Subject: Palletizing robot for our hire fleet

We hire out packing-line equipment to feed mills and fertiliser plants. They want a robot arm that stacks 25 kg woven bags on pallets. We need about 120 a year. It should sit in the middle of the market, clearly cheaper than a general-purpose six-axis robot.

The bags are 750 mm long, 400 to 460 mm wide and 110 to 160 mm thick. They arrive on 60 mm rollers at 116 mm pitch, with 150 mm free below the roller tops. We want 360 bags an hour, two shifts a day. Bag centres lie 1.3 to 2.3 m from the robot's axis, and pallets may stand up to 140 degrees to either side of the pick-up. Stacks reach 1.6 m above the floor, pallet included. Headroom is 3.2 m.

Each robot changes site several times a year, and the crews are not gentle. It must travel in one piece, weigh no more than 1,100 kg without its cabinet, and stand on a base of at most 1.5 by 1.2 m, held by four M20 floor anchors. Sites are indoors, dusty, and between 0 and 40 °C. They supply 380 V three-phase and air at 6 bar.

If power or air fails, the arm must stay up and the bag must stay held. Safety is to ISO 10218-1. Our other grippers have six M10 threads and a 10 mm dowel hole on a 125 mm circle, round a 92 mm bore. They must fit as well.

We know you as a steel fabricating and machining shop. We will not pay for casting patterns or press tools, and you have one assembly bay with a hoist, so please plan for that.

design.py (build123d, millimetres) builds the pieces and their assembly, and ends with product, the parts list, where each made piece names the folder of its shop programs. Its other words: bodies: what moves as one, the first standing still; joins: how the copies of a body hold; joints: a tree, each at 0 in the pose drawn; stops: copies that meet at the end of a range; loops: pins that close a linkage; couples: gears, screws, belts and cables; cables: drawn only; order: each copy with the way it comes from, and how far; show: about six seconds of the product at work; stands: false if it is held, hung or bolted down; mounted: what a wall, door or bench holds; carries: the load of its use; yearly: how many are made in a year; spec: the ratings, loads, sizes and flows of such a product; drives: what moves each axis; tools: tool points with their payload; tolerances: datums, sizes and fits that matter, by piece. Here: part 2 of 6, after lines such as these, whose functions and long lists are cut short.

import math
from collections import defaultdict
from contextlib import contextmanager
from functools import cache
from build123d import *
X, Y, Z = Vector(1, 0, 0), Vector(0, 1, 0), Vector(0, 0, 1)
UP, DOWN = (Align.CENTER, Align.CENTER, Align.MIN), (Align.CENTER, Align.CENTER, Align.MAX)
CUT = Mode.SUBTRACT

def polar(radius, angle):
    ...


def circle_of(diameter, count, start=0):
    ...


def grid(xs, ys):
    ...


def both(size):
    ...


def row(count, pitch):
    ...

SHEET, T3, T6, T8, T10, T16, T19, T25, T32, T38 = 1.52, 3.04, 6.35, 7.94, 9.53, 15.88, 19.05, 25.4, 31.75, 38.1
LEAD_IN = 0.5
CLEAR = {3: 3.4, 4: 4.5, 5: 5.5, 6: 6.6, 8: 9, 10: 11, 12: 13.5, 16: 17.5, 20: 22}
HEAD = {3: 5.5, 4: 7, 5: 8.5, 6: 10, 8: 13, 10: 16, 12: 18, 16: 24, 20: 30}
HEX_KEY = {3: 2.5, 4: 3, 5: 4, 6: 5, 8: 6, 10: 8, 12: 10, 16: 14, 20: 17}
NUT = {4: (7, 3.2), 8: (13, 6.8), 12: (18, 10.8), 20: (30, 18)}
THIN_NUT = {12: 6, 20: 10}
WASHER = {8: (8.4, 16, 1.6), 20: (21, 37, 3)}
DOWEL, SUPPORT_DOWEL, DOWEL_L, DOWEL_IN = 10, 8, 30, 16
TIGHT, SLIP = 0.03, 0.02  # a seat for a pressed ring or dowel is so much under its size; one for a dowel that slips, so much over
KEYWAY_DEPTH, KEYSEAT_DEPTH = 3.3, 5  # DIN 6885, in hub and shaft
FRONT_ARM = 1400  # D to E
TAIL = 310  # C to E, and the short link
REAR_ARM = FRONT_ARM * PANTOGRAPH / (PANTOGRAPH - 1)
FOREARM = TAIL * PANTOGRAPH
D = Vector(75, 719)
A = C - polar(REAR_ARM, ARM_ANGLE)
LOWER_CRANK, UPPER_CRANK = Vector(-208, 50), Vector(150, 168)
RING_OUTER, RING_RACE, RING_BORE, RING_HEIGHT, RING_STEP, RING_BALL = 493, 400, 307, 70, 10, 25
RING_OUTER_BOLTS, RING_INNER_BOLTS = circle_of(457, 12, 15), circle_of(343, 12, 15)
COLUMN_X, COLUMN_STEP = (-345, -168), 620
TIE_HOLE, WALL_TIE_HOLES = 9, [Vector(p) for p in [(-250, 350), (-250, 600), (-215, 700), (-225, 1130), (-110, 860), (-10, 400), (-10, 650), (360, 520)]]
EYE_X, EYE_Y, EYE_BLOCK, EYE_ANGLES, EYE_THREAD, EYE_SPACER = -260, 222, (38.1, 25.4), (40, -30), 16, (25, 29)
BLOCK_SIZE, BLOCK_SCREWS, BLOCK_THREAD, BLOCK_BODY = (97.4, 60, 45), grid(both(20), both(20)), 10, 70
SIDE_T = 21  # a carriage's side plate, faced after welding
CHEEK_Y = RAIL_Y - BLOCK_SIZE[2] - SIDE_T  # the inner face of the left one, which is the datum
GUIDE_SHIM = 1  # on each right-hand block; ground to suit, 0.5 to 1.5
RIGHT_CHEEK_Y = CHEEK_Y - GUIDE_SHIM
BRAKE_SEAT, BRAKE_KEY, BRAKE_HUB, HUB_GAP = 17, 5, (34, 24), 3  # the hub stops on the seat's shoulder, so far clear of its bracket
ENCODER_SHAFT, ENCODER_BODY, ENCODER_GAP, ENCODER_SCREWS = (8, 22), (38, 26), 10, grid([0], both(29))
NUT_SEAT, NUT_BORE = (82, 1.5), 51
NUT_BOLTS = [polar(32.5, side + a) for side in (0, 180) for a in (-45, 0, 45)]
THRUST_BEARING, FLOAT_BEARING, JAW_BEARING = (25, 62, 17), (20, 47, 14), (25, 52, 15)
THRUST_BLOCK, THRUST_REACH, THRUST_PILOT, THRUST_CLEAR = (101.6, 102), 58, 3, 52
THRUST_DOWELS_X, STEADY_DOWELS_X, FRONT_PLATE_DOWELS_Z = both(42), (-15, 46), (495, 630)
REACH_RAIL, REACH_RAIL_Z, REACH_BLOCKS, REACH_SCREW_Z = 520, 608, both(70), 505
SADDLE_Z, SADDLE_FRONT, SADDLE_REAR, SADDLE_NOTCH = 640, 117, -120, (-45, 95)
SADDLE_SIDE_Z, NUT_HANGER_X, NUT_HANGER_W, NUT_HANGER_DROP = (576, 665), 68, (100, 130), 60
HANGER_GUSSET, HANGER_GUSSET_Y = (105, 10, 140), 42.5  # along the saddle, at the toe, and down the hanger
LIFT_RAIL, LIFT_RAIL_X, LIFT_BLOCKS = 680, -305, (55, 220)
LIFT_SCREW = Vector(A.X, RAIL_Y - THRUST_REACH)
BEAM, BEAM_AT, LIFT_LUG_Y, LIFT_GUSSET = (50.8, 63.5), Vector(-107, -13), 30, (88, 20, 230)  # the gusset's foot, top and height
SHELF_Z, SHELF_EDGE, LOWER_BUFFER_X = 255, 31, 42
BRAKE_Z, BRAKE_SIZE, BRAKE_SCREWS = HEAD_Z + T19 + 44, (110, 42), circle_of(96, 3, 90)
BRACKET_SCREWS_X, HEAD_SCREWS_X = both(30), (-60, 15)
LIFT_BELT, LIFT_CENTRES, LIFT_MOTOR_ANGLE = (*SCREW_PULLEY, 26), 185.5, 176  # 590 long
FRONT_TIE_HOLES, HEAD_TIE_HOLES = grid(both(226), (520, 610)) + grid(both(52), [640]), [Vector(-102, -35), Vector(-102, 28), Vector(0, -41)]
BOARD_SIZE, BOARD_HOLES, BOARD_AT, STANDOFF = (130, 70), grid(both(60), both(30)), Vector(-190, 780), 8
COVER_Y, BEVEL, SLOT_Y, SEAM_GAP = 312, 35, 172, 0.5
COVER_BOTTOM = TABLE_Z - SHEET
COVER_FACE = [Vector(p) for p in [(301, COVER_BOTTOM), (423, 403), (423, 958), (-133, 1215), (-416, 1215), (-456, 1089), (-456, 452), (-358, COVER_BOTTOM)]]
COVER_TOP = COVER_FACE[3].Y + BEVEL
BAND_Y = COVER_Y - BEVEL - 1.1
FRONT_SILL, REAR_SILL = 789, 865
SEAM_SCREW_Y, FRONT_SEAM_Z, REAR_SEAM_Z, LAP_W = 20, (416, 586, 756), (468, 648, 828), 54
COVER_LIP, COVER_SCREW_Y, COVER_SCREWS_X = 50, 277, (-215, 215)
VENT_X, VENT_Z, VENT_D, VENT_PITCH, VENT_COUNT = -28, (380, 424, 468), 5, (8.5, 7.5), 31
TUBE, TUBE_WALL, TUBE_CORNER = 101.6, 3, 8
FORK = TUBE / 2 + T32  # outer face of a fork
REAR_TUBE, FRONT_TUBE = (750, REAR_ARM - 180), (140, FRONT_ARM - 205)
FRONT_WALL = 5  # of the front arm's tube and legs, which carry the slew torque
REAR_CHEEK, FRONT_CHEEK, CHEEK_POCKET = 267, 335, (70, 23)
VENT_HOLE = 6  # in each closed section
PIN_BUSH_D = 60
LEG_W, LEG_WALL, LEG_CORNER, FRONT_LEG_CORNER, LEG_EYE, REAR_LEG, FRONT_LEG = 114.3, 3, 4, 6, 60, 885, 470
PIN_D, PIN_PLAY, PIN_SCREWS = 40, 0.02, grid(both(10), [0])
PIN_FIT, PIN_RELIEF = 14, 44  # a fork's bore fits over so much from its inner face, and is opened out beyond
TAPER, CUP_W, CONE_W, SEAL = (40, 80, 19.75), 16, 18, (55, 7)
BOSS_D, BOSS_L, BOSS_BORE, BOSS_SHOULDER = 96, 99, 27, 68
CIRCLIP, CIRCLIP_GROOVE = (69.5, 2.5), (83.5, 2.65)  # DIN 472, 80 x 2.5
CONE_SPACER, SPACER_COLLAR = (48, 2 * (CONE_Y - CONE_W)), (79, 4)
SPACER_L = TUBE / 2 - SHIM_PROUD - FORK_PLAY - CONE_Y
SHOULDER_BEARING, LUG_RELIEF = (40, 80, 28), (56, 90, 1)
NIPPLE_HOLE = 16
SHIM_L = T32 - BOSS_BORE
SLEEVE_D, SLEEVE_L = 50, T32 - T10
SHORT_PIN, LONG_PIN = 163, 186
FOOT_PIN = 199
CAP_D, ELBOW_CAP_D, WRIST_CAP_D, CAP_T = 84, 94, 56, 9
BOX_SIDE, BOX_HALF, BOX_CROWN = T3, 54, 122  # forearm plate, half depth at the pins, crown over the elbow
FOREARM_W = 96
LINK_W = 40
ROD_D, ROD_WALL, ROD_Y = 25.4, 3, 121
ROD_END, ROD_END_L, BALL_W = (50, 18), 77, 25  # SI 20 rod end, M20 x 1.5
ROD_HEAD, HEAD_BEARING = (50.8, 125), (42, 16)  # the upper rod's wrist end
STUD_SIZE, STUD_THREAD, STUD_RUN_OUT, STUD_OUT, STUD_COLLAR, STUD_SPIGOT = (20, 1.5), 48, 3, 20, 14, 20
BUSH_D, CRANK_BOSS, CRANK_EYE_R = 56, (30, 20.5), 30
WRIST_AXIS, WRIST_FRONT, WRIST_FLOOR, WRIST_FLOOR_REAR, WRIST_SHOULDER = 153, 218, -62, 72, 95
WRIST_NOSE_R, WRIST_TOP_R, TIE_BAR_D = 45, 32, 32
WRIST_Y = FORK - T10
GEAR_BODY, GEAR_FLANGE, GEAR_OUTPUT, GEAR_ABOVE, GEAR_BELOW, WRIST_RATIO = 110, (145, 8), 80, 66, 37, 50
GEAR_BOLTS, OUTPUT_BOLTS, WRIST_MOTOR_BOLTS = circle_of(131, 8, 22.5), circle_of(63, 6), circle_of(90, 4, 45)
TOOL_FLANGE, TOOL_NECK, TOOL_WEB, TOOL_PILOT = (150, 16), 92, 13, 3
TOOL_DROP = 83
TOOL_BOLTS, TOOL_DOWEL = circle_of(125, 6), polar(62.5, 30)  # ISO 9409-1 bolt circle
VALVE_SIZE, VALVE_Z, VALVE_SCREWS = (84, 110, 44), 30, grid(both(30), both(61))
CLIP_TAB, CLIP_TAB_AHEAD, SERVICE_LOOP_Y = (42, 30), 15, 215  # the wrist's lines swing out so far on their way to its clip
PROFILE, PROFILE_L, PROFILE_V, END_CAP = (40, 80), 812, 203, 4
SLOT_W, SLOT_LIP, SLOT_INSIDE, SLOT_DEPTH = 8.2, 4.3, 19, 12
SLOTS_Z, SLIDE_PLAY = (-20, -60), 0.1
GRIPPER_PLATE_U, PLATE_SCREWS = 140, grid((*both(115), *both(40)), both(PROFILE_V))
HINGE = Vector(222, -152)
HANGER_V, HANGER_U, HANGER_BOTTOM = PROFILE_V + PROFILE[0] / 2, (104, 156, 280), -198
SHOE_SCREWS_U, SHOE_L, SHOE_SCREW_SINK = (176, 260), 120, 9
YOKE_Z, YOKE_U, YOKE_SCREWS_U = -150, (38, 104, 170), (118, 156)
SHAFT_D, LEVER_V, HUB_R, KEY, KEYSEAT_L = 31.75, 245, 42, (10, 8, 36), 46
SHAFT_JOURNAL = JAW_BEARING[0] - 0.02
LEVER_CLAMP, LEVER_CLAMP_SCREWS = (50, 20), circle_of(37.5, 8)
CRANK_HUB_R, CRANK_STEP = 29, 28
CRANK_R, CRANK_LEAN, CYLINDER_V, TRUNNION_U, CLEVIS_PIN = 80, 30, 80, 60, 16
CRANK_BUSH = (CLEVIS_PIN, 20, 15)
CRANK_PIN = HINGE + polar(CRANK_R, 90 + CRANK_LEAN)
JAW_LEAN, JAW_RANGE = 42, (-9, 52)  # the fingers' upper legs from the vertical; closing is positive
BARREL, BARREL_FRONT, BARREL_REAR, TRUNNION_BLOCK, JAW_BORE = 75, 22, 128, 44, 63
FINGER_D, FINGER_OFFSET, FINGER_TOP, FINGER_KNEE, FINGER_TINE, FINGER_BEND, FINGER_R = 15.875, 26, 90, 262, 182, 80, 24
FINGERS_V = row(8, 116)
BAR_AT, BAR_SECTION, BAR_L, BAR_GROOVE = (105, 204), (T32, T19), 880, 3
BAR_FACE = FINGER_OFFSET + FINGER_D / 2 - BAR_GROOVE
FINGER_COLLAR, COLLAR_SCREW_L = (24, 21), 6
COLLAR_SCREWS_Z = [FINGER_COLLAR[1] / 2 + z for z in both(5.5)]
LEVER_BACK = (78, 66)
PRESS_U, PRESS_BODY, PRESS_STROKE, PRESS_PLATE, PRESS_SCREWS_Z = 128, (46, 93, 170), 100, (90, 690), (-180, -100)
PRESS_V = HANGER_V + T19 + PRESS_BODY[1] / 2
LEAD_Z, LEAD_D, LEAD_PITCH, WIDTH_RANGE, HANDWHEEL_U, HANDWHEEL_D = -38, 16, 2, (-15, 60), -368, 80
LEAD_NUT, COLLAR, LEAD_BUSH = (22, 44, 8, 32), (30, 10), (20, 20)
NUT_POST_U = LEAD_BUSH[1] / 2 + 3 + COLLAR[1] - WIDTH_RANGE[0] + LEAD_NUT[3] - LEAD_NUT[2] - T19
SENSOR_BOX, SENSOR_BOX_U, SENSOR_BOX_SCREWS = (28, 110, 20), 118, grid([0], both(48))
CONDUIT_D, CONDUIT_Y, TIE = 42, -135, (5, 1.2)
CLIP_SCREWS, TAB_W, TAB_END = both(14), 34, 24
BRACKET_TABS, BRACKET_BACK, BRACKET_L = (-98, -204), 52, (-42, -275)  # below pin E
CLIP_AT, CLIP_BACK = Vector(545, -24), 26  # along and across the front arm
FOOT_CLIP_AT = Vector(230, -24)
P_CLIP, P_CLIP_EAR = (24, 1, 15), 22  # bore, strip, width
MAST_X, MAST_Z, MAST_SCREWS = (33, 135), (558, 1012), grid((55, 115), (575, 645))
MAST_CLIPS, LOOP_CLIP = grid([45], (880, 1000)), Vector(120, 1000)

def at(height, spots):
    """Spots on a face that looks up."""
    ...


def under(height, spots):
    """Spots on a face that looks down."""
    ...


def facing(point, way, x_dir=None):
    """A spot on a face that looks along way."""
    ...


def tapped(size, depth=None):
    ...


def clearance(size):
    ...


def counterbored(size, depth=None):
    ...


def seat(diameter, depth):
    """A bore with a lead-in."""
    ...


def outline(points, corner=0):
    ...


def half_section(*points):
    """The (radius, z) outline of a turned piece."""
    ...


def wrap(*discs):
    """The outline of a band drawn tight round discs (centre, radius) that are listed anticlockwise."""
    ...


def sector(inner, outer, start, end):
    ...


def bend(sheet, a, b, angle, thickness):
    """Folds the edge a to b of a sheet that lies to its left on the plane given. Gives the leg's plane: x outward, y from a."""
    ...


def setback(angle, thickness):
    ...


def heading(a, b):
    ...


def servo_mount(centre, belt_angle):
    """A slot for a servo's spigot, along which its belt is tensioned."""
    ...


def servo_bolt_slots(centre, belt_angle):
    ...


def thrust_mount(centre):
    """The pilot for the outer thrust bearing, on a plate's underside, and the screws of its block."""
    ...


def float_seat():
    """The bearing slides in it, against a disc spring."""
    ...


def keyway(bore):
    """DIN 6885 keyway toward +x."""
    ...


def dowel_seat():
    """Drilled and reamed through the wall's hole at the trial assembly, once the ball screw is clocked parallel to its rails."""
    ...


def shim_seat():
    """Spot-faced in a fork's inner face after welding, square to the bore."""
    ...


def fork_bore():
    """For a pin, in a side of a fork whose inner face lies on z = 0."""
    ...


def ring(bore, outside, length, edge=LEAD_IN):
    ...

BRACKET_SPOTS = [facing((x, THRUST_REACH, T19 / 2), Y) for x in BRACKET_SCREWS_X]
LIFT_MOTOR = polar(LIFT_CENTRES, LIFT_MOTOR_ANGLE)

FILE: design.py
@cache
def make_head_plate():
    """About the lift screw; carries its motor."""
    past_wall, inner, rear = COLUMN_X[0] - A.X - 2, -53, LIFT_MOTOR.X - 68.5
    with BuildPart() as part:
        with BuildSketch():
            Polygon((rear, inner), (56, inner), (56, THRUST_REACH), (past_wall + 16, THRUST_REACH), (past_wall + 13, THRUST_REACH - 3), (past_wall, THRUST_REACH - 3), (past_wall, LIFT_MOTOR.Y + 67), (rear, LIFT_MOTOR.Y + 67), align=None)
            servo_mount(LIFT_MOTOR, LIFT_MOTOR_ANGLE)
        extrude(amount=T19)
        extrude(servo_bolt_slots(LIFT_MOTOR, LIFT_MOTOR_ANGLE), T19, mode=CUT)
        thrust_mount(Vector())
        with Locations(*HEAD_TIE_HOLES):
            Hole(TIE_HOLE / 2)
        with Locations((LIFT_RAIL_X - A.X, 0)):
            tapped(8)
        with Locations(*[facing((x, THRUST_REACH, T19 / 2), Y) for x in HEAD_SCREWS_X]):
            tapped(10, 23)
    return part.part


@cache
def make_steady_bracket():
    """The lower end of the lift screw floats in it."""
    with BuildPart() as part:
        with BuildSketch():
            Polygon((-44, THRUST_REACH), (-44, 22), (-36, 14), (-36, -22), (-22, -36), (44, -36), (58, -22), (58, THRUST_REACH), align=None)
        extrude(amount=T19)
        with Locations((0, 0, T19)):
            float_seat()
        with Locations((LOWER_BUFFER_X, 0)):
            tapped(8)
        with Locations(*under(0, ENCODER_SCREWS)):
            tapped(3, 8)
        with Locations(*BRACKET_SPOTS):
            tapped(10, 23)
        with Locations(*[facing((x, THRUST_REACH, T19 / 2), Y) for x in STEADY_DOWELS_X]):
            dowel_seat()
    return part.part


@cache
def make_brake_bracket():
    with BuildPart() as part:
        extrude(wrap(((0, 0), BRAKE_SIZE[0] / 2), ((54, THRUST_REACH), 0), ((-54, THRUST_REACH), 0)), T19)
        Hole(BRAKE_HUB[0] / 2 + HUB_GAP)
        with Locations(*BRAKE_SCREWS):
            tapped(5)
        with Locations(*BRACKET_SPOTS):
            tapped(10, 23)
    return part.part


# ---------------------------------------------------------------- carriages


@cache
def make_reach_saddle():
    """About pin D, seen from above."""
    notch_x, notch_y = SADDLE_NOTCH
    half = lambda edge: [(SADDLE_FRONT, 70), (-SADDLE_REAR - 20, edge), (SADDLE_REAR + 10, edge), (SADDLE_REAR + 10, notch_y + 25), (notch_x - 20, notch_y - 25), (notch_x, notch_y - 40)]
    with BuildPart() as part:
        with BuildSketch():
            Polygon(*half(CHEEK_Y), *[(x, -y) for x, y in reversed(half(RIGHT_CHEEK_Y))], align=None)
        extrude(amount=T19)
    return part.part


@cache
def make_reach_side():
    with BuildPart() as part:
        with BuildSketch():
            with Locations((0, sum(SADDLE_SIDE_Z) / 2 - REACH_RAIL_Z)):
                RectangleRounded(-2 * SADDLE_REAR, SADDLE_SIDE_Z[1] - SADDLE_SIDE_Z[0], 6)
        extrude(amount=SIDE_T)
        with Locations(*[Vector(x, 0) + p for x in REACH_BLOCKS for p in BLOCK_SCREWS]):
            clearance(8)
    return part.part


SADDLE_DROP = SADDLE_Z + T19 - D.Y


@cache
def make_reach_lug():
    """z = 0 looks at the shoulder bearing: it holds the shim for the inner ring, and is relieved for the outer ring."""
    inner, outer, depth = LUG_RELIEF
    with BuildPart() as part:
        extrude(wrap(((0, 0), BOSS_D / 2), ((-62, SADDLE_DROP), 0), ((62, SADDLE_DROP), 0)), T16)
        add(ring(inner, outer, depth, 0), mode=CUT)
        with Locations((0, 0, T16)):
            seat(PIN_D, T16)
        shim_seat()
    return part.part


def nut_seat():
    """Spot-faced after welding, square to the carriage's block faces. The nut has room to centre itself on its screw, and is tightened last."""
    with Locations((0, 0, T25)):
        Cylinder(NUT_SEAT[0] / 2, NUT_SEAT[1], align=DOWN, mode=CUT)
    with Locations((0, 0, T25 - NUT_SEAT[1])):
        seat(NUT_BORE, T25)
    with Locations(*NUT_BOLTS):
        tapped(8)


@cache
def make_nut_hanger():
    with BuildPart() as part:
        top, low, narrow, wide = SADDLE_Z - REACH_SCREW_Z, -NUT_HANGER_DROP, NUT_HANGER_W[0] / 2, NUT_HANGER_W[1] / 2
        half = [(narrow, low), (narrow, top - 55), (wide, top)]
        extrude(outline(half + [(-x, y) for x, y in reversed(half)]), T25)
        nut_seat()
    return part.part


def gusset(foot, top, height, thickness):
    with BuildPart() as part:
        extrude(outline([(0, 8), (8, 0), (foot, 0), (foot, 10), (top, height), (0, height)]), thickness)
    return part.part


@cache
def make_hanger_gusset():
    """Two of them take the moment of the reach force from the nut hanger into the saddle."""
    return gusset(*HANGER_GUSSET, T10)


@cache
def make_guide_shim():
    """Ground to the gap that is measured between a right-hand block and its carriage."""
    with BuildPart() as part:
        with BuildSketch():
            RectangleRounded(BLOCK_SIZE[1], BLOCK_SIZE[1], 3)
        extrude(amount=GUIDE_SHIM)
        with Locations(*BLOCK_SCREWS):
            clearance(8)
    return part.part


@cache
def make_levelling_base():
    """About pin D; holds the foot of the lower levelling rod."""
    with BuildPart() as part:
        extrude(wrap((LOWER_CRANK, CRANK_EYE_R), ((SADDLE_REAR + 14, SADDLE_DROP), 0), ((-50, SADDLE_DROP), 0), ((-50, SADDLE_DROP + 30), 0)), T16)
        with Locations(LOWER_CRANK):
            Hole(CRANK_BOSS[0] / 2 + 0.1)
    return part.part


LIFT_RAIL_DX = LIFT_RAIL_X - A.X


@cache
def make_lift_side():
    """About pin A."""
    rear, front, low, knee = LIFT_RAIL_DX - 42, LIFT_RAIL_DX + 35, BEAM_AT.Y - BEAM[1] / 2 - 5, BEAM_AT.X - BEAM[0] / 2 - 6
    with BuildPart() as part:
        extrude(outline([(knee, low), (BEAM_AT.X + BEAM[0] / 2 + 6, low), (front - 8, 16), (front, 30), (front, SHELF_Z), (rear, SHELF_Z), (rear, 90), (knee, 28)]), SIDE_T)
        with Locations(*[Vector(LIFT_RAIL_DX, z) + p for z in LIFT_BLOCKS for p in BLOCK_SCREWS]):
            clearance(8)
    return part.part


def box_tube(width, height, wall, corner, length):
    """A hollow section along x."""
    with BuildPart() as part:
        with BuildSketch(Plane.YZ):
            RectangleRounded(width, height, corner)
            RectangleRounded(width - 2 * wall, height - 2 * wall, corner - wall, mode=CUT)
        extrude(amount=length)
    return part.part


@cache
def make_lift_beam():
    with BuildPart() as part:
        Box(CHEEK_Y + RIGHT_CHEEK_Y, *BEAM, align=(Align.MIN, Align.CENTER, Align.CENTER))
    return part.part


@cache
def make_lift_gusset():
    """Stands on the beam against a side plate, and takes the moment of the screw's offset from the arm."""
    return gusset(*LIFT_GUSSET, T8)


@cache
def make_lift_lug():
    face = BEAM_AT.X + BEAM[0] / 2
    with BuildPart() as part:
        with BuildSketch():
            Polygon((face, BEAM_AT.Y - 22), (-20, -36), (-20, 36), (face, BEAM_AT.Y + 22), align=None)
            Circle(BOSS_D / 2 + 0.1, mode=CUT)
        extrude(amount=T25)
    return part.part


@cache
def make_nut_shelf():
    """About the lift screw."""
    rear, flush = LIFT_RAIL_DX - 42, CHEEK_Y + SIDE_T - 1 - LIFT_SCREW.Y
    with BuildPart() as part:
        extrude(outline([(rear, -22), (-30, -36), (40, -36), (LOWER_BUFFER_X + 15, -20), (LOWER_BUFFER_X + 15, 20), (40, SHELF_EDGE), (-36, SHELF_EDGE), (-43, flush), (rear, flush)]), T25)
        nut_seat()
    return part.part


# ---------------------------------------------------------------- arms and their pivots


BOSS_NIPPLE = facing((BOSS_D / 2, 0, 0), X)
EYE_NIPPLE = facing((0, LEG_W / 2, T32 - BOSS_BORE + SHOULDER_BEARING[2] / 2), Y)
CIRCLIP_Y = BOSS_L / 2 - BOSS_BORE - CIRCLIP[1]


@cache
def make_pivot_boss():
    """One bore takes two tapered roller cups, each against a circlip, and two lip seals. Grease enters between the bearings."""
    with BuildPart() as part:
        with Locations((0, 0, -BOSS_L / 2)):
            add(ring(TAPER[1] - TIGHT, BOSS_D, BOSS_L))
        with Locations(*at(CIRCLIP_Y, [Vector()]), *under(-CIRCLIP_Y, [Vector()])):
            Cylinder(CIRCLIP_GROOVE[0] / 2, CIRCLIP_GROOVE[1], align=UP, mode=CUT)
        with Locations(BOSS_NIPPLE):
            Hole(6 / 2, BOSS_D / 2)
    return part.part


@cache
def make_cone_spacer():
    """Faced to suit its pair of bearings, for 0.03 of preload, and takes the clamp of the pin's caps. Its collar keeps it in line for the pin."""
    bore, (r, end), (collar, half) = PIN_D / 2 + 0.2, (v / 2 for v in CONE_SPACER), (v / 2 for v in SPACER_COLLAR)
    side = [(collar, half), (r, half), (r, end), (bore + LEAD_IN, end), (bore, end - LEAD_IN)]
    with BuildPart() as part:
        revolve(half_section(*side, *[(x, -z) for x, z in reversed(side)]), Axis.Z)
    return part.part


def pivot_pin(length, screws=PIN_SCREWS, thread=(6, 17)):
    with BuildPart() as part:
        Cylinder((PIN_D - PIN_PLAY) / 2, length)
        chamfer(part.edges().filter_by(GeomType.CIRCLE), 1)
        with Locations(*at(length / 2, screws), *under(-length / 2, screws)):
            tapped(*thread)
    return part.part


@cache
def make_pivot_pin():
    return pivot_pin(SHORT_PIN)


@cache
def make_elbow_pin():
    return pivot_pin(LONG_PIN)


@cache
def make_foot_pin():
    return pivot_pin(FOOT_PIN)


@cache
def make_wrist_pin():
    return pivot_pin(SHORT_PIN, [Vector()], (12, 30))


CAP_SINK = 6


def pin_cap(diameter, screws=PIN_SCREWS, size=6):
    """Its screws clamp fork, shims, seal rings, cones and cone spacer into one solid stack."""
    with BuildPart() as part:
        revolve(half_section((0, 0), (diameter / 2, 0), (diameter / 2, CAP_T - 2), (diameter / 2 - 2, CAP_T), (0, CAP_T)), Axis.Z)
        with Locations(*at(CAP_T, screws)):
            counterbored(size, CAP_SINK)
    return part.part


@cache
def make_pin_cap():
    return pin_cap(CAP_D)


@cache
def make_elbow_cap():
    return pin_cap(ELBOW_CAP_D)


@cache
def make_wrist_cap():
    return pin_cap(WRIST_CAP_D, [Vector()], 12)


@cache
def make_seal_ring():
    """The lip seal holds it in line until the pin is in; its chamfer leads it into the fork."""
    return ring(PIN_D + 0.1, SEAL[0], SPACER_L, 1)


@cache
def make_foot_shim():
    """Lies behind a shoulder bearing; its rim centres it in the eye and shields the bearing's seal."""
    bore, hub, rim = PIN_D / 2 + 0.05, SLEEVE_D / 2, BOSS_SHOULDER / 2 - 0.3
    with BuildPart() as part:
        revolve(half_section((bore, 0), (rim - 1, 0), (rim, 1), (rim, SHIM_L - 1), (hub, SHIM_L - 1), (hub, SHIM_L), (bore + LEAD_IN, SHIM_L), (bore, SHIM_L - LEAD_IN)), Axis.Z)
        shim_seat()
    return part.part


@cache
def make_pin_sleeve():
    return ring(PIN_D + 0.1, SLEEVE_D - 0.06, SLEEVE_L)


@cache
def make_rear_tube():
    return box_tube(TUBE, TUBE, TUBE_WALL, TUBE_CORNER, REAR_TUBE[1] - REAR_TUBE[0])


@cache
def make_front_tube():
    with BuildPart() as part:
        add(box_tube(TUBE, TUBE, FRONT_WALL, TUBE_CORNER, FRONT_TUBE[1] - FRONT_TUBE[0]))
        with Locations(*at(TUBE / 2, [CLIP_AT + Vector(-FRONT_TUBE[0], y) for y in CLIP_SCREWS])):
            Hole(6 / 2, 2 * FRONT_WALL)
    return part.part


@cache
def make_tube_cap():
    with BuildPart() as part:
        with BuildSketch():
            RectangleRounded(TUBE - TUBE_WALL, TUBE - TUBE_WALL, TUBE_CORNER - 1)
            Circle(VENT_HOLE / 2, mode=CUT)
        extrude(amount=T3)
    return part.part


def cheek_pocket(length):
    """Centre, length, width and corner of the pocket that lightens a cheek from inside"""
    return Vector(-length / 2 - 5, 0), length - 100, CHEEK_POCKET[0], 12


def fork_cheek(length):
    """The pin is at the origin, the bevelled end toward -x; z = 0 lies on the tube."""
    with BuildPart() as part:
        with BuildSketch():
            Circle(TUBE / 2)
            Rectangle(length, TUBE, align=(Align.MAX, Align.CENTER))
        extrude(amount=T32)
        extrude(Plane.XZ * outline([(-length, 0), (T32 - length, T32), (-length, T32)]), TUBE, both=True, mode=CUT)
        with BuildSketch():
            centre, *pocket = cheek_pocket(length)
            with Locations(centre):
                RectangleRounded(*pocket)
        extrude(amount=CHEEK_POCKET[1], mode=CUT)
        fork_bore()
    return part.part


@cache
def make_rear_cheek():
    return fork_cheek(REAR_CHEEK)


@cache
def make_front_cheek():
    with BuildPart() as part:
        add(fork_cheek(FRONT_CHEEK))
        with Locations(*grid(BRACKET_TABS, CLIP_SCREWS)):
            tapped(6)
    return part.part


def leg_tube(length, wall, corner):
    """One leg of an arm's lower fork, from its eye to the bevel."""
    with BuildPart() as part:
        with Locations((LEG_EYE, 0, T32 / 2)):
            add(box_tube(LEG_W, T32, wall, corner, length - LEG_EYE))
        extrude(Plane.XZ * outline([(length, 0), (length, T32), (length - T32, T32)]), LEG_W, both=True, mode=CUT)
    return part.part


@cache
def make_rear_leg():
    with BuildPart() as part:
        add(leg_tube(REAR_LEG, LEG_WALL, LEG_CORNER))
        with Locations((REAR_ARM - FRONT_ARM, 0)):
            Hole(PIN_BUSH_D / 2 + 0.1)
    return part.part


@cache
def make_front_leg():
    with BuildPart() as part:
        add(leg_tube(FRONT_LEG, FRONT_WALL, FRONT_LEG_CORNER))
        with Locations(*at(T32, grid([FOOT_CLIP_AT.X], [FOOT_CLIP_AT.Y + y for y in CLIP_SCREWS]))):
            Hole(6 / 2, 2 * FRONT_WALL)
    return part.part


@cache
def make_pin_bush():
    bore, relief, r = PIN_D / 2, PIN_RELIEF / 2, PIN_BUSH_D / 2
    with BuildPart() as part:
        revolve(half_section((bore, 0), (r - LEAD_IN, 0), (r, LEAD_IN), (r, T32 - LEAD_IN), (r - LEAD_IN, T32), (relief + LEAD_IN, T32), (relief, T32 - LEAD_IN),
                             (relief, PIN_FIT + relief - bore), (bore, PIN_FIT)), Axis.Z)
        shim_seat()
    return part.part


LEG_CAP_L = 39


@cache
def make_leg_cap():
    with BuildPart() as part:
        with BuildSketch():
            RectangleRounded(LEG_CAP_L, LEG_W - 2, 2)
            Circle(VENT_HOLE / 2, mode=CUT)
        extrude(amount=SHEET)
    return part.part


def leg_eye():
    with BuildPart() as part:
        with BuildSketch():
            Circle(LEG_W / 2)
            Rectangle(LEG_EYE, LEG_W, align=(Align.MIN, Align.CENTER))
        extrude(amount=T32)
    return part.part


@cache
def make_rear_eye():
    with BuildPart() as part:
        add(leg_eye())
        fork_bore()
    return part.part


@cache
def make_front_eye():
    with BuildPart() as part:
        add(leg_eye())
        with Locations((0, 0, T32)):
            seat(SHOULDER_BEARING[1] - TIGHT, BOSS_BORE)
            Hole(BOSS_SHOULDER / 2)
        with Locations(EYE_NIPPLE):
            Hole(6 / 2, LEG_W / 2)
    return part.part


@cache
def make_link_web():
    with BuildPart() as part:
        with BuildSketch():
            Rectangle(TAIL, LINK_W, align=(Align.MIN, Align.CENTER))
            with Locations((0, 0), (TAIL, 0)):
                Circle(BOSS_D / 2 + 0.1, mode=CUT)
        extrude(amount=T19)
    return part.part


CROWN = Vector(TAIL - 45, BOX_CROWN)


@cache
def make_forearm_side():
    """From pin C; deepest at the elbow."""
    with BuildPart() as part:
        with BuildSketch():
            add(wrap(((0, 0), BOX_HALF), ((FOREARM, 0), BOX_HALF), (CROWN, 0)))
            with Locations((0, 0), (TAIL, 0), (FOREARM, 0)):
                Circle(BOSS_D / 2 + 0.1, mode=CUT)
        extrude(amount=BOX_SIDE)
    return part.part


BOX_INSIDE = FOREARM_W - 2 * BOX_SIDE


@cache
def make_forearm_floor():
    with BuildPart() as part:
        Box(FOREARM, BOX_INSIDE, BOX_SIDE, align=(Align.MIN, Align.CENTER, Align.MIN))
        with Locations((TAIL, 0)):
            Hole(NIPPLE_HOLE / 2)
    return part.part


def roof_run(pin):
    """Length and direction of the forearm's top, from the crown to where it meets the round end at a pin."""
    way = pin - CROWN
    return math.sqrt(way.length**2 - BOX_HALF**2), heading(CROWN, pin) + math.copysign(math.degrees(math.asin(BOX_HALF / way.length)), way.X)


@cache
def make_forearm_roof():
    """Outside down; x runs from the crown toward the wrist."""
    (long, long_way), (short, short_way) = roof_run(Vector(FOREARM, 0)), roof_run(Vector())
    angle = (short_way - long_way) % 360 - 180
    knee, half = setback(angle, BOX_SIDE), BOX_INSIDE / 2
    with BuildPart() as part:
        extrude(outline([(knee, -half), (long, -half), (long, half), (knee, half)]), BOX_SIDE)
        tail = bend(Plane.XY, (knee, half), (knee, -half), angle, BOX_SIDE)
        extrude(tail * outline([(0, 0), (short - knee, 0), (short - knee, 2 * half), (0, 2 * half)]), BOX_SIDE)
    return part.part


TRIANGLE_TIE_HOLES = [Vector(-135, 52), Vector(-22, 66), Vector(80, 112)]


@cache
def make_triangle():
    with BuildPart() as part:
        with BuildSketch():
            add(wrap(((0, 0), 46), (UPPER_CRANK, CRANK_EYE_R), (LOWER_CRANK, CRANK_EYE_R)))
            with Locations((-75, 50), (30, 82)):
                Circle(18, mode=CUT)
        extrude(amount=T16)
        with Locations((0, 0, T16)):
            seat(BUSH_D - TIGHT, T16)
        with Locations(*TRIANGLE_TIE_HOLES):
            Hole(TIE_HOLE / 2)
        with Locations(UPPER_CRANK, LOWER_CRANK):
            Hole(CRANK_BOSS[0] / 2 + 0.1)
    return part.part


ROD_START = ROD_END_L + STUD_OUT + STUD_COLLAR


@cache
def make_lower_rod():
    return ring(ROD_D - 2 * ROD_WALL, ROD_D, FRONT_ARM - 2 * ROD_START, 0)


@cache
def make_upper_rod():
    return ring(ROD_D - 2 * ROD_WALL, ROD_D, FOREARM - TAIL - 2 * ROD_START - (ROD_HEAD[1] - ROD_END_L), 0)


@cache
def make_rod_stud():
    """M20 x 1.5; the rod's length, and so the level of the wrist, is set on it."""
    spigot, tip = ROD_D / 2 - ROD_WALL - 0.1, STUD_COLLAR + STUD_THREAD
    with BuildPart() as part:
        revolve(half_section((0, -STUD_SPIGOT), (spigot - 1, -STUD_SPIGOT), (spigot, 1 - STUD_SPIGOT), (spigot, 0), (12.5, 0), (12.5, STUD_COLLAR - 2.5), (10, STUD_COLLAR),
                             (10, tip - 1.2), (8.8, tip), (0, tip)), Axis.Z)
    return part.part


ROD_HEAD_MOUTH, ROD_SOCKET = facing((-ROD_HEAD[1], 0, 0), -X), 33


@cache
def make_rod_head():
    """The rod lies toward -x."""
    width, length = ROD_HEAD
    with BuildPart() as part:
        with BuildSketch():
            Circle(width / 2)
            Rectangle(length, width, align=(Align.MAX, Align.CENTER))
        extrude(amount=T32 / 2, both=True)
        with Locations((0, 0, T32 / 2)):
            seat(HEAD_BEARING[0] - TIGHT, (T32 + HEAD_BEARING[1]) / 2)
            Hole(HEAD_BEARING[0] / 2 - 2)
        with Locations(ROD_HEAD_MOUTH):
            Hole(STUD_SIZE[0] / 2, ROD_SOCKET)
            Hole((STUD_SIZE[0] - STUD_SIZE[1]) / 2, ROD_SOCKET + 3 * STUD_SIZE[1])
    return part.part


@cache
def make_crank_boss():
    """Welded in; gives a rod end's M20 screw its full length of thread."""
    with BuildPart() as part:
        Cylinder(CRANK_BOSS[0] / 2, CRANK_BOSS[1], align=UP)
        chamfer(part.edges().filter_by(GeomType.CIRCLE), LEAD_IN)
        tapped(20)
    return part.part


@cache
def make_wrist_spacer():
    return ring(20.5, 31, ROD_Y - BALL_W / 2 - FORK)


# ---------------------------------------------------------------- wrist


@cache
def make_wrist_cheek():
    with BuildPart() as part:
        extrude(wrap(((0, 0), WRIST_NOSE_R), ((24, WRIST_FLOOR), 0), ((WRIST_FRONT, WRIST_FLOOR), 0), ((WRIST_FRONT, WRIST_SHOULDER), 0), (UPPER_CRANK, WRIST_TOP_R)), T10)
        Hole(PIN_BUSH_D / 2 + 0.1)
        with Locations(UPPER_CRANK):
            Hole(20.5 / 2)
    return part.part


@cache
def make_wrist_floor():
    """About the wrist axis."""
    with BuildPart() as part:
        with Locations((WRIST_FLOOR_REAR - WRIST_AXIS, 0)):
            Box(WRIST_FRONT + 6 - WRIST_FLOOR_REAR, 2 * WRIST_Y, T16, align=(Align.MIN, Align.CENTER, Align.MIN))
        with Locations(*under(0, [Vector()])):
            seat(GEAR_BODY, T16)
        with Locations(*GEAR_BOLTS):
            tapped(5)
    return part.part

@cache
def make_wrist_front():
    low = WRIST_FLOOR + T16
    with BuildPart() as part:
        with Locations((0, low)):
            Box(2 * WRIST_Y, WRIST_SHOULDER + 8 - low, T6, align=(Align.CENTER, Align.MIN, Align.MIN))
        with Locations(*[Vector(0, VALVE_Z) + p for p in VALVE_SCREWS]):
            tapped(5)
    return part.part


@cache
def make_clip_tab():
    """Welded inside the left cheek; the clip that holds the wrist's lines lies on z = 0."""
    with BuildPart() as part:
        with Locations((P_CLIP_EAR / 2, 0)):
            Box(*CLIP_TAB, T6, align=DOWN)
        with Locations((P_CLIP_EAR, 0)):
            tapped(6)
    return part.part


@cache
def make_tie_bar():
    with BuildPart() as part:
        Cylinder(TIE_BAR_D / 2, 2 * WRIST_Y)
        chamfer(part.edges().filter_by(GeomType.CIRCLE), LEAD_IN)
        with Locations(*at(WRIST_Y, [Vector()]), *under(-WRIST_Y, [Vector()])):
            tapped(20, 36)
    return part.part


@cache
def make_tool_flange():
    """z = 0 is the face that the gripper is bolted to."""
    neck, rim, thick, top, bore = TOOL_NECK / 2, TOOL_FLANGE[0] / 2, TOOL_FLANGE[1], TOOL_DROP + TOOL_PILOT, TOOL_NECK / 2 - 7
    with BuildPart() as part:
        revolve(half_section((bore, -TOOL_PILOT), (neck - 0.52, -TOOL_PILOT), (neck - 0.02, 0.5 - TOOL_PILOT), (neck - 0.02, 0), (rim - 1, 0), (rim, 1), (rim, thick - 1), (rim - 1, thick),
                             (neck + 3, thick), (neck, thick + 3), (neck, top), (GEAR_OUTPUT / 2 + LEAD_IN, top), (GEAR_OUTPUT / 2, top - LEAD_IN), (GEAR_OUTPUT / 2, TOOL_DROP), (20, TOOL_DROP),
                             (20, TOOL_DROP - TOOL_WEB), (bore, TOOL_DROP - TOOL_WEB)), Axis.Z)
        with Locations(*OUTPUT_BOLTS):
            clearance(6)
        with Locations(*TOOL_BOLTS):
            clearance(10)
        with Locations(TOOL_DOWEL):
            Hole((DOWEL - TIGHT) / 2)
    return part.part


# ---------------------------------------------------------------- gripper

LEAD_BLOCK_SCREWS = grid([0], both(92))


@cache
def make_gripper_plate():
    with BuildPart() as part:
        with BuildSketch():
            RectangleRounded(2 * GRIPPER_PLATE_U, 2 * PROFILE_V + PROFILE[0], 10)
            with Locations(*grid(both(62), both(138))):
                RectangleRounded(84, 64, 15, mode=CUT)
        extrude(amount=T16)
        with Locations((0, 0, T16)):
            seat(TOOL_NECK, T16)
        with Locations(*TOOL_BOLTS):
            tapped(10)
        with Locations(TOOL_DOWEL):
            Hole((DOWEL + SLIP) / 2)
        with Locations(*PLATE_SCREWS):
            clearance(6)
        with Locations(*LEAD_BLOCK_SCREWS):
            clearance(8)
        with Locations(*[p + X * SENSOR_BOX_U for p in SENSOR_BOX_SCREWS]):
            tapped(4)
    return part.part


@cache
def make_profile():
    """Slot 8 profile, 40 x 80, along z."""
    mouth, inside = SLOT_W / 2, SLOT_INSIDE / 2
    slot = [(1, -mouth), (1, mouth), (-SLOT_LIP, mouth), (-SLOT_LIP, inside), (-SLOT_LIP - 2.5, inside), (-SLOT_DEPTH, mouth), (-SLOT_DEPTH, -mouth), (-SLOT_LIP - 2.5, -inside), (-SLOT_LIP, -inside), (-SLOT_LIP, -mouth)]
    w, h = PROFILE[0] / 2, PROFILE[1] / 2
    with BuildPart() as part:
        with BuildSketch():
            RectangleRounded(*PROFILE, 3)
            with Locations(*[Location((side * w, y), 90 - side * 90) for side in (-1, 1) for y in both(h / 2)], Location((0, h), 90), Location((0, -h), -90)):
                add(outline(slot), mode=CUT)
            with Locations(*grid([0], both(h / 2))):
                Circle(3.4, mode=CUT)
            add(outline([(17, -7), (17, 7), (11, 7), (5, 13), (-5, 13), (-11, 7), (-17, 7), (-17, -7), (-11, -7), (-5, -13), (5, -13), (11, -7)]), mode=CUT)
        extrude(amount=PROFILE_L / 2, both=True)
    return part.part


def hanger(inner):
    """In (u, z); its face at the height inner looks at the profile."""
    pad, neck, edge = HANGER_U
    inside, outside = (under, at) if inner == 0 else (at, under)
    with BuildPart() as part:
        extrude(outline([(pad, HANGER_BOTTOM), (edge - 25, HANGER_BOTTOM), (edge, HANGER_BOTTOM + 40), (edge, -1), (neck, -1), (neck, -26), (pad, -26)], 4), T19)
        with Locations(*inside(inner, [HINGE])):
            seat(JAW_BEARING[1] - TIGHT, JAW_BEARING[2])
            Hole(22)
        with Locations(*outside(T19 - inner, grid(SHOE_SCREWS_U, SLOTS_Z))):
            counterbored(6, SHOE_SCREW_SINK)
        with Locations(*outside(T19 - inner, grid(YOKE_SCREWS_U, [YOKE_Z + T19 / 2]))):
            counterbored(8)
        with Locations(*grid([PRESS_U], PRESS_SCREWS_Z)):
            clearance(8)
    return part.part


@cache
def make_right_hanger():
    return hanger(0)


@cache
def make_left_hanger():
    return hanger(T19)


TRUNNION_V = [CYLINDER_V + side * (BARREL / 2 + 1 + T16 / 2) for side in (-1, 1)]
TRUNNION_SCREWS = grid([TRUNNION_U + u for u in both(13)], TRUNNION_V)
NUT_POST_SCREWS = grid([NUT_POST_U + T19 / 2], both(12))
YOKE_TOP = YOKE_Z + T19


@cache
def make_yoke():
    """Joins a jaw's two hangers, and carries its cylinder and its width nut."""
    tongue, back, front = YOKE_U
    with BuildPart() as part:
        extrude(outline([(back, -HANGER_V), (front, -HANGER_V), (front, -160), (front - 25, -120), (front - 25, 135), (front, 160), (front, HANGER_V), (back, HANGER_V), (back, 165), (back - 25, 138),
                         (tongue, 138), (tongue, -26), (back - 30, -26), (back, -60)]), T19)
        with Locations(*TRUNNION_SCREWS, *NUT_POST_SCREWS):
            clearance(6)
        with Locations(*[facing((u, side * HANGER_V, T19 / 2), Y * side) for side in (-1, 1) for u in YOKE_SCREWS_U]):
            tapped(8, 20)
    return part.part


@cache
def make_trunnion_block():
    low = YOKE_TOP - CRANK_PIN.Y
    with BuildPart() as part:
        with BuildSketch():
            Circle(TRUNNION_BLOCK / 2)
            Rectangle(TRUNNION_BLOCK, -low, align=(Align.CENTER, Align.MAX))
        extrude(amount=T16)
        with Locations((0, 0, T16)):
            seat(20 - TIGHT, T16)
        with Locations(*[facing((u, low, T16 / 2), -Y) for u in both(13)]):
            tapped(6, 14)
    return part.part


LEAD_NUT_SCREWS = grid([0], both(16.5))


@cache
def make_nut_post():
    low = YOKE_TOP - LEAD_Z
    with BuildPart() as part:
        with Locations((0, low)):
            Box(LEAD_NUT[1], 24 - low, T19, align=(Align.CENTER, Align.MIN, Align.MIN))
        with Locations((0, 0, T19)):
            seat(LEAD_NUT[0], T19)
        with Locations(*LEAD_NUT_SCREWS):
            tapped(5)
        with Locations(*[facing((p.Y, low, T19 / 2), -Y) for p in NUT_POST_SCREWS]):
            tapped(6, 14)
    return part.part


@cache
def make_lead_block():
    """The width screw's bearing, under the gripper plate."""
    half = [(104, -LEAD_Z), (104, -LEAD_Z - 16), (36, -LEAD_Z - 16), (22, 0), (22, -12), (12, -22)]
    with BuildPart() as part:
        extrude(outline(half + [(-x, y) for x, y in reversed(half)]), T19)
        with Locations((0, 0, T19)):
            seat(LEAD_BUSH[0] - TIGHT, T19)
        with Locations(*[facing((p.Y, -LEAD_Z, T19 / 2), Y) for p in LEAD_BLOCK_SCREWS]):
            Hole(8 / 2, 30)
    return part.part


SHAFT_END = LEVER_V + LEVER_CLAMP[1] + 2
KEYSEAT = facing((SHAFT_D / 2 - KEYSEAT_DEPTH, 0, -CYLINDER_V), X, Z)


@cache
def make_jaw_shaft():
    """Along z, with the seat of the crank's key toward +x."""
    with BuildPart() as part:
        Cylinder(SHAFT_JOURNAL / 2, 2 * SHAFT_END)
        Cylinder(SHAFT_D / 2, 2 * HANGER_V)  # bright drawn bar
        chamfer(part.edges().filter_by(GeomType.CIRCLE).filter_by(lambda e: abs(e.arc_center.Z) > SHAFT_END - 1), LEAD_IN)
        with BuildSketch(Plane(KEYSEAT)):
            SlotOverall(KEYSEAT_L, KEY[0])
        extrude(amount=KEY[1], mode=CUT)
    return part.part


CRANK_KEY_ANGLE = 90 + CRANK_LEAN - JAW_LEAN
CRANK_EYE = Pos(polar(CRANK_R, CRANK_KEY_ANGLE) + Z * T38 / 2)


def crank_outline():
    return wrap(((0, 0), CRANK_HUB_R), (polar(CRANK_R, CRANK_KEY_ANGLE), 16))


@cache
def make_jaw_crank():
    """The keyway lies toward +x. The hub is long for its key, which bears 71 MPa at the cylinder's peak force; the arm is thinned for the clevis, and bushed for its pin."""
    with BuildPart() as part:
        extrude(crank_outline(), T38)
        with Locations((0, CRANK_STEP, 0), (0, CRANK_STEP, T38)):
            Box(2 * CRANK_R, CRANK_R, T38 - T16, align=(Align.CENTER, Align.MIN, Align.CENTER), mode=CUT)
        with Locations((0, 0, T38)):
            seat(SHAFT_D + 0.05, T38)
        keyway(SHAFT_D)
        with Locations(CRANK_EYE * Pos(0, 0, T16 / 2)):
            seat(CRANK_BUSH[1] - TIGHT, T16)
        with Locations(facing((-CRANK_HUB_R, 0, T38 / 2), -X)):
            Hole(8 / 2, 16)
    return part.part


CLEVIS_W = 32


@cache
def make_clevis_pin():
    """With a groove for a DIN 6799 clip, size 12."""
    r, groove = CLEVIS_PIN / 2 - 0.03, -CLEVIS_W - 0.3
    with BuildPart() as part:
        revolve(half_section((0, 3), (10, 3), (10.5, 2.5), (10.5, 0), (r, 0), (r, groove), (6, groove), (6, groove - 1.35), (r, groove - 1.35), (r, groove - 4), (r - 1, groove - 5), (0, groove - 5)), Axis.Z)
    return part.part


LEVER_SPOTS = [facing((back, -down, T19 / 2), X) for back, down in zip(LEVER_BACK, BAR_AT)]


@cache
def make_jaw_lever():
    """The bars lie against its edge, along -y."""
    face, (high, low), end = BAR_FACE + BAR_SECTION[1], LEVER_BACK, -BAR_AT[1] - BAR_SECTION[0] / 2 - 2
    with BuildPart() as part:
        with BuildSketch() as side:
            add(wrap(((0, 0), HUB_R), ((27, -54), 0), ((high, -54), 0), ((high, -14), 0)))
            Polygon((27, -54), (face, -86), (face, end), (low, end), (low, -138), (high, -118), (high, -54), align=None)
            fillet(side.vertices().filter_by(lambda v: (Vector(v) - Vector(high, -14)).length < 1), 45)
        extrude(amount=T19)
        with Locations((0, 0, T19)):
            seat(LEVER_CLAMP[0], T19)
        with Locations(*LEVER_SPOTS):
            Hole(CLEAR[8] / 2, high - face + 1)
    return part.part


@cache
def make_lever_spacer():
    return ring(JAW_BEARING[0] + 0.1, 31, LEVER_V - HANGER_V - JAW_BEARING[2])


@cache
def make_finger_bar():
    """Along x; the fingers lie in round grooves across its top."""
    with BuildPart() as part:
        Box(BAR_L, *BAR_SECTION, align=DOWN)
        with Locations(*[facing((v, 0, FINGER_D / 2 - BAR_GROOVE), Y) for v in FINGERS_V]):
            Hole(FINGER_D / 2)
        with Locations(*grid(FINGERS_V, [0])):
            clearance(5)
        with Locations(*grid(both(LEVER_V + T19 / 2), [0])):
            tapped(8)
    return part.part


FINGER_TIP = 4


@cache
def make_finger():
    """Of cold-drawn rod, in the lever's coordinates."""
    knee = Vector(FINGER_OFFSET, -FINGER_KNEE)
    tip = knee + polar(FINGER_TINE, -90 - FINGER_BEND)
    with BuildPart() as part:
        with BuildLine() as path:
            FilletPolyline((FINGER_OFFSET, -FINGER_TOP), knee, tip, radius=FINGER_R)
        with BuildSketch(Plane((FINGER_OFFSET, -FINGER_TOP, 0), z_dir=Y)):
            Circle(FINGER_D / 2)
        sweep(path=path.wire())
        chamfer(part.faces().filter_by(GeomType.PLANE).edges(), FINGER_TIP)
        with Locations(*[facing((FINGER_OFFSET, -down, 0), X) for down in BAR_AT]):
            Hole(5 / 2, FINGER_D)
    return part.part


@cache
def make_finger_collar():
    """Stops its finger against the lower bar; the screws point to +x."""
    with BuildPart() as part:
        add(ring(16.1, *FINGER_COLLAR))
        with Locations(*[facing((0, 0, z), X) for z in COLLAR_SCREWS_Z]):
            Cylinder(4 / 2, FINGER_COLLAR[0], align=UP, mode=CUT)
    return part.part


PRESS_PLATE_SCREWS = grid([0], [side * PRESS_V + v for side in (-1, 1) for v in both(18)])


@cache
def make_press_plate():
    with BuildPart() as part:
        with BuildSketch():
            RectangleRounded(*PRESS_PLATE, 12)
            with Locations(*grid([0], row(5, 95))):
                Circle(24, mode=CUT)
        extrude(amount=T6)
        with Locations(*PRESS_PLATE_SCREWS):
            clearance(6)
    return part.part


# ---------------------------------------------------------------- covers and brackets

COVER_HEADINGS = [heading(a, b) for a, b in zip(COVER_FACE, COVER_FACE[1:] + COVER_FACE[:1])]
COVER_TURNS = [(after - before) % 360 for before, after in zip(COVER_HEADINGS[-1:] + COVER_HEADINGS, COVER_HEADINGS)]


def cover_corners(out, bottom):
    """The corners of the cover's face with its bevelled edges moved out, and its bottom edge by bottom."""
    offsets, corners = [out] * (len(COVER_FACE) - 1) + [bottom], []
    for k, corner in enumerate(COVER_FACE):
        turn = math.radians(COVER_TURNS[k])
        corners.append(corner + polar(offsets[k - 1], COVER_HEADINGS[k - 1] - 90) + polar((offsets[k] - offsets[k - 1] * math.cos(turn)) / math.sin(turn), COVER_HEADINGS[k - 1]))
    return corners


BAND = cover_corners(BEVEL, 0)
VENTS = [Vector(VENT_X + x, z + line * VENT_PITCH[1]) for z in VENT_Z for line in (-1, 0, 1) for x in row(VENT_COUNT + 1 - abs(line), VENT_PITCH[0])]


@cache
def make_left_panel():
    """In the arm's (x, z), outside down: a flat face, seven bevels and a lip under the turntable."""
    knee, lip_knee, relief, slant = setback(45, SHEET), setback(90, SHEET), 1.5, math.sqrt(0.5)
    flat, leg, last = cover_corners(-knee, -lip_knee), BEVEL / slant - knee, len(COVER_FACE) - 1
    with BuildPart() as part:
        extrude(Face(outline(flat).outer_wire(), [Wire.make_circle(VENT_D / 2, Plane(p)) for p in VENTS]), SHEET, dir=Z)
        for k in range(last):
            way = polar(1, COVER_HEADINGS[k])
            a, b = flat[k] + way * relief, flat[k + 1] - way * relief
            length = (b - a).length

            def mitre(corner, up):
                """How far a bevel runs on past its bend, up the leg, to meet its neighbour."""
                out, turn = knee + (knee + up - SHEET) * slant, math.radians(COVER_TURNS[corner])
                return relief - 0.2 + (out * math.tan(turn / 2) if 0 < corner < last else -(out + SHEET) / math.tan(turn))

            start = [(0, 0), (4, -mitre(k, 4)), (leg, -mitre(k, leg))]
            end = [(leg, length + mitre(k + 1, leg)), (4, length + mitre(k + 1, 4)), (0, length)]
            extrude(bend(Plane.XY, a, b, 45, SHEET) * outline(start + end), SHEET)
        a, b = flat[last] + X * 6, flat[0] - X * 6
        lip = bend(Plane.XY, a, b, 90, SHEET)
        extrude(lip * outline([(0, 0), (COVER_LIP - lip_knee, 0), (COVER_LIP - lip_knee, (b - a).length), (0, (b - a).length)]), SHEET)
        with Locations(*[facing((x, COVER_BOTTOM, COVER_Y - COVER_SCREW_Y), Y) for x in COVER_SCREWS_X]):
            Hole(CLEAR[8] / 2, 4)
    return part.part


def band_place(first):
    """Where a band lies that starts at that corner: x along it, y across the robot, z inward."""
    way = polar(1, COVER_HEADINGS[first])
    return facing((BAND[first].X, 0, BAND[first].Y), (-way.Y, 0, way.X), (way.X, 0, way.Y))


def band(first, last, sill, holes):
    """The rim of the left cover between two corners. Under the sill it reaches the seam; above, the slot for the arms."""
    sheet, here = Plane.XY, band_place(first).inverse()
    with BuildPart() as part:
        for k in range(first, last):
            a, b = BAND[k], BAND[k + 1]
            start = setback(COVER_TURNS[k], SHEET) if k > first else 0
            end = setback(COVER_TURNS[k + 1], SHEET) if k + 1 < last else 0.7
            begin, length = (0.7 if k == first else 0), (b - a).length - start - end
            near, far = (SEAM_GAP if p.Y < sill else SLOT_Y for p in (a, b))
            step = [(abs(sill - a.Y) - start, near), (abs(sill - a.Y) - start, far)] if near != far else []
            extrude(sheet * outline([(begin, near), *step, (length, far), (length, BAND_Y), (begin, BAND_Y)]), SHEET)
            if k + 1 < last:
                sheet = bend(sheet, (length, far), (length, BAND_Y), COVER_TURNS[k + 1], SHEET)
                sheet = sheet.shift_origin(sheet.from_local_coords((0, -far)))
        for spot, size in holes:
            with Locations(here * spot):
                Hole(CLEAR[size] / 2, 4)
    return part.part


FRONT_SEAM = [facing((BAND[1].X, SEAM_SCREW_Y, z), X) for z in FRONT_SEAM_Z]
REAR_SEAM = [facing((BAND[5].X, SEAM_SCREW_Y, z), -X) for z in REAR_SEAM_Z]
EYE_HOLE = (Pos(EYE_X, EYE_Y, COVER_TOP), EYE_THREAD)


def mirrored(shape, plane):
    with BuildPart() as part:
        add(mirror(shape, plane, mode=Mode.PRIVATE))
    return part.part


@cache
def make_right_panel():
    return mirrored(make_left_panel(), Plane.YZ)


@cache
def make_left_front_band():
    return band(0, 3, FRONT_SILL, [(spot, 6) for spot in FRONT_SEAM])


@cache
def make_right_front_band():
    return mirrored(band(0, 3, FRONT_SILL, []), Plane.XZ)


@cache
def make_left_rear_band():
    return band(3, 7, REAR_SILL, [EYE_HOLE, *[(spot, 6) for spot in REAR_SEAM]])


@cache
def make_right_rear_band():
    return mirrored(band(3, 7, REAR_SILL, [EYE_HOLE]), Plane.XZ)


def lap_strip(heights):
    """Welded inside the right cover; the left one is screwed to it."""
    with BuildPart() as part:
        with Locations((SEAM_SCREW_Y + 14 - LAP_W / 2, heights[1])):
            Box(LAP_W, heights[2] - heights[0] + 30, T6, align=UP)
        with Locations(*grid([SEAM_SCREW_Y], heights)):
            tapped(6)
    return part.part


@cache
def make_front_lap():
    return lap_strip(FRONT_SEAM_Z)


@cache
def make_rear_lap():
    return lap_strip(REAR_SEAM_Z)


def conduit_bracket(tabs, ends, back, height, conduit):
    """Tabs for two screws each, and a flange that the conduit is tied to. x runs along the conduit, which lies at +y."""
    knee, spine = setback(90, T3), back - 20
    with BuildPart() as part:
        with BuildSketch():
            Polygon((ends[1], spine), (ends[0], spine), (ends[0], back - knee), (ends[1], back - knee), align=None)
            for x in tabs:
                Polygon((x - TAB_W / 2, -TAB_END), (x + TAB_W / 2, -TAB_END), (x + TAB_W / 2, spine), (x - TAB_W / 2, spine), align=None)
            with Locations(*grid(tabs, CLIP_SCREWS)):
                Circle(CLEAR[6] / 2, mode=CUT)
        extrude(amount=T3)
        flange = bend(Plane.XY, (ends[0], back - knee), (ends[1], back - knee), 90, T3)
        extrude(flange * outline([(0, 0), (height - knee, 0), (height - knee, ends[0] - ends[1]), (0, ends[0] - ends[1])]), T3)
        with Locations(*[Pos(x, back, conduit + z) for x in tabs for z in both(TIE_SLOT)]):
            Box(TIE[0] + 3, 4 * T3, 4, mode=CUT)
    return part.part


TIE_SLOT = 16


@cache
def make_conduit_bracket():
    return conduit_bracket(BRACKET_TABS, BRACKET_L, BRACKET_BACK, -CONDUIT_Y - FORK + 24, -CONDUIT_Y - FORK)


def conduit_clip(face):
    return conduit_bracket([0], (TAB_W / 2, -TAB_W / 2), CLIP_BACK + 8, -CONDUIT_Y - face + 24, -CONDUIT_Y - face)


@cache
def make_conduit_clip():
    return conduit_clip(TUBE / 2)


@cache
def make_foot_clip():
    return conduit_clip(FORK)


@cache
def make_cable_mast():
    """In the arm's (x, z). The wrist's lines climb its outside, and hang from its inside in a loop that follows the front arm."""
    with BuildPart() as part:
        extrude(outline(grid(MAST_X[:1], MAST_Z) + grid(MAST_X[1:], MAST_Z[::-1]), 8), T6)
        with Locations(*MAST_SCREWS):
            clearance(8)
        with Locations(*[p + X * P_CLIP_EAR for p in MAST_CLIPS], LOOP_CLIP - X * P_CLIP_EAR):
            tapped(6)
    return part.part


@cache
def make_signal_board():
    """Gathers the limit and zone sensors, the lift screw's encoder and the lift brake onto one cable."""
    with BuildPart() as part:
        Box(*BOARD_SIZE, 1.6, align=UP)
        with Locations(*BOARD_HOLES):
            Hole(1.6)
    return part.part


# ---------------------------------------------------------------- standard parts


def hexagon(across, height, z=0, mode=Mode.ADD):
    extrude(Pos(0, 0, z) * outline(circle_of(across / math.cos(math.pi / 6), 6)), height, mode=mode)


@cache
def cap_screw(size, length):
    with BuildPart() as part:
        r, head, tip = size / 2, HEAD[size] / 2, min(0.6, 0.12 * size)
        revolve(half_section((0, -length), (r - tip, -length), (r, tip - length), (r, 0), (head, 0), (head, 0.9 * size), (head - 0.1 * size, size), (0, size)), Axis.Z)
        hexagon(HEX_KEY[size], size, 0.45 * size, CUT)
    return part.part


@cache
def button_screw(length):
    with BuildPart() as part:
        revolve(half_section((0, -length), (2.4, -length), (3, 0.6 - length), (3, 0), (5.25, 0), (5.25, 0.5), (4.6, 1.6), (2.6, 3.3), (0, 3.3)), Axis.Z)
        hexagon(4, 3, 1.3, CUT)
    return part.part


@cache
def hex_bolt(size, length):
    with BuildPart() as part:
        Cylinder(size / 2, length, align=DOWN)
        hexagon(NUT[size][0], {8: 5.3, 20: 12.5}[size])
    return part.part


@cache
def set_screw(size, length):
    with BuildPart() as part:
        revolve(half_section((0, -length), (size / 2 - 0.6, -length), (size / 2, 0.6 - length), (size / 2, 0), (0, 0)), Axis.Z)
        hexagon(size / 2, 0.4 * size, -0.4 * size, CUT)
    return part.part


@cache
def nut(size, thin=False):
    with BuildPart() as part:
        hexagon(NUT[size][0], THIN_NUT[size] if thin else NUT[size][1])
        Hole(size / 2)
    return part.part


def washer(size):
    return ring(*WASHER[size], 0)


@cache
def rod(diameter, length, edge=1):
    with BuildPart() as part:
        Cylinder(diameter / 2, length, align=UP)
        chamfer(part.edges().filter_by(GeomType.CIRCLE), edge)
    return part.part


def race(sizes, outer, split):
    bore, outside, width = sizes
    return ring(split + 0.5, outside, width, 0.3) if outer else ring(bore, split, width, 0.3)


@cache
def grooved_race(sizes, outer, split):
    """One ring of a rolling bearing."""
    # The balls or rollers are drawn as a ridge on the inner ring
    width, r, play = sizes[2], split / 2, 0.03 * outer
    with BuildPart() as part:
        add(race(sizes, outer, split))
        revolve(half_section((r - 1, 2), (r, 2), (r + 3 + play, 5 - play), (r + 3 + play, width - 5 + play), (r, width - 2), (r - 1, width - 2)), Axis.Z, mode=CUT if outer else Mode.ADD)
    return part.part


@cache
def taper_cup():
    with BuildPart() as part:
        revolve(half_section((32, 0), (TAPER[1] / 2 - 0.5, 0), (TAPER[1] / 2, 0.5), (TAPER[1] / 2, CUP_W), (36, CUP_W)), Axis.Z)
    return part.part


@cache
def taper_cone():
    """With its rollers and cage."""
    bore, front = TAPER[0] / 2, TAPER[2] - CONE_W
    with BuildPart() as part:
        revolve(half_section((bore, front), (32 + front / 4 - 0.02, front), (35.98, CUP_W), (35.98, CUP_W + 2), (28, CUP_W + 2), (28, TAPER[2]), (bore, TAPER[2])), Axis.Z)
    return part.part


@cache
def lip_seal():
    lip, outside, width = SEAL[0] / 2, TAPER[1] / 2, SEAL[1]
    with BuildPart() as part:
        revolve(half_section((outside, 0), (outside, width), (lip + 1, width), (lip, 2.5), (lip + 2, 1), (lip + 3.5, width - 2), (outside - 2, width - 2), (outside - 2, 0)), Axis.Z)
    return part.part


@cache
def circlip():
    # Drawn without its two eyes
    with BuildPart() as part:
        extrude(sector(CIRCLIP[0] / 2, CIRCLIP_GROOVE[0] / 2, 15, 345), CIRCLIP[1])
    return part.part


NIPPLE_THREAD = 5.5


@cache
def grease_nipple():
    with BuildPart() as part:
        revolve(half_section((1, -NIPPLE_THREAD), (3, -NIPPLE_THREAD), (3, 3), (2.2, 4.5), (2.2, 6), (3.25, 7.5), (2.2, 10), (1, 10)), Axis.Z)
        hexagon(7, 3)
    return part.part


def raceway(play):
    # The slewing ring's balls are drawn as a ridge on its inner ring
    r, z, ball = RING_RACE / 2, RING_HEIGHT / 2, RING_BALL / 2 + play
    return half_section((r - 1, z - ball), (r + ball / 2, z - ball), (r + ball, z - ball / 2), (r + ball, z + ball / 2), (r + ball / 2, z + ball), (r - 1, z + ball))


@cache
def slewing_outer():
    with BuildPart() as part:
        add(ring(RING_RACE + 0.1, RING_OUTER, RING_HEIGHT - RING_STEP))
        revolve(raceway(0.05), Axis.Z, mode=CUT)
        with Locations(*at(RING_HEIGHT - RING_STEP, RING_OUTER_BOLTS)):
            counterbored(16)
    return part.part


@cache
def slewing_inner():
    with BuildPart() as part:
        with Locations((0, 0, RING_STEP)):
            add(ring(RING_BORE, RING_RACE - 0.4, RING_HEIGHT - RING_STEP))
        revolve(raceway(-0.1), Axis.Z)
        with Locations(*at(RING_HEIGHT, RING_INNER_BOLTS)):
            Hole(16 / 2, 32)
    return part.part
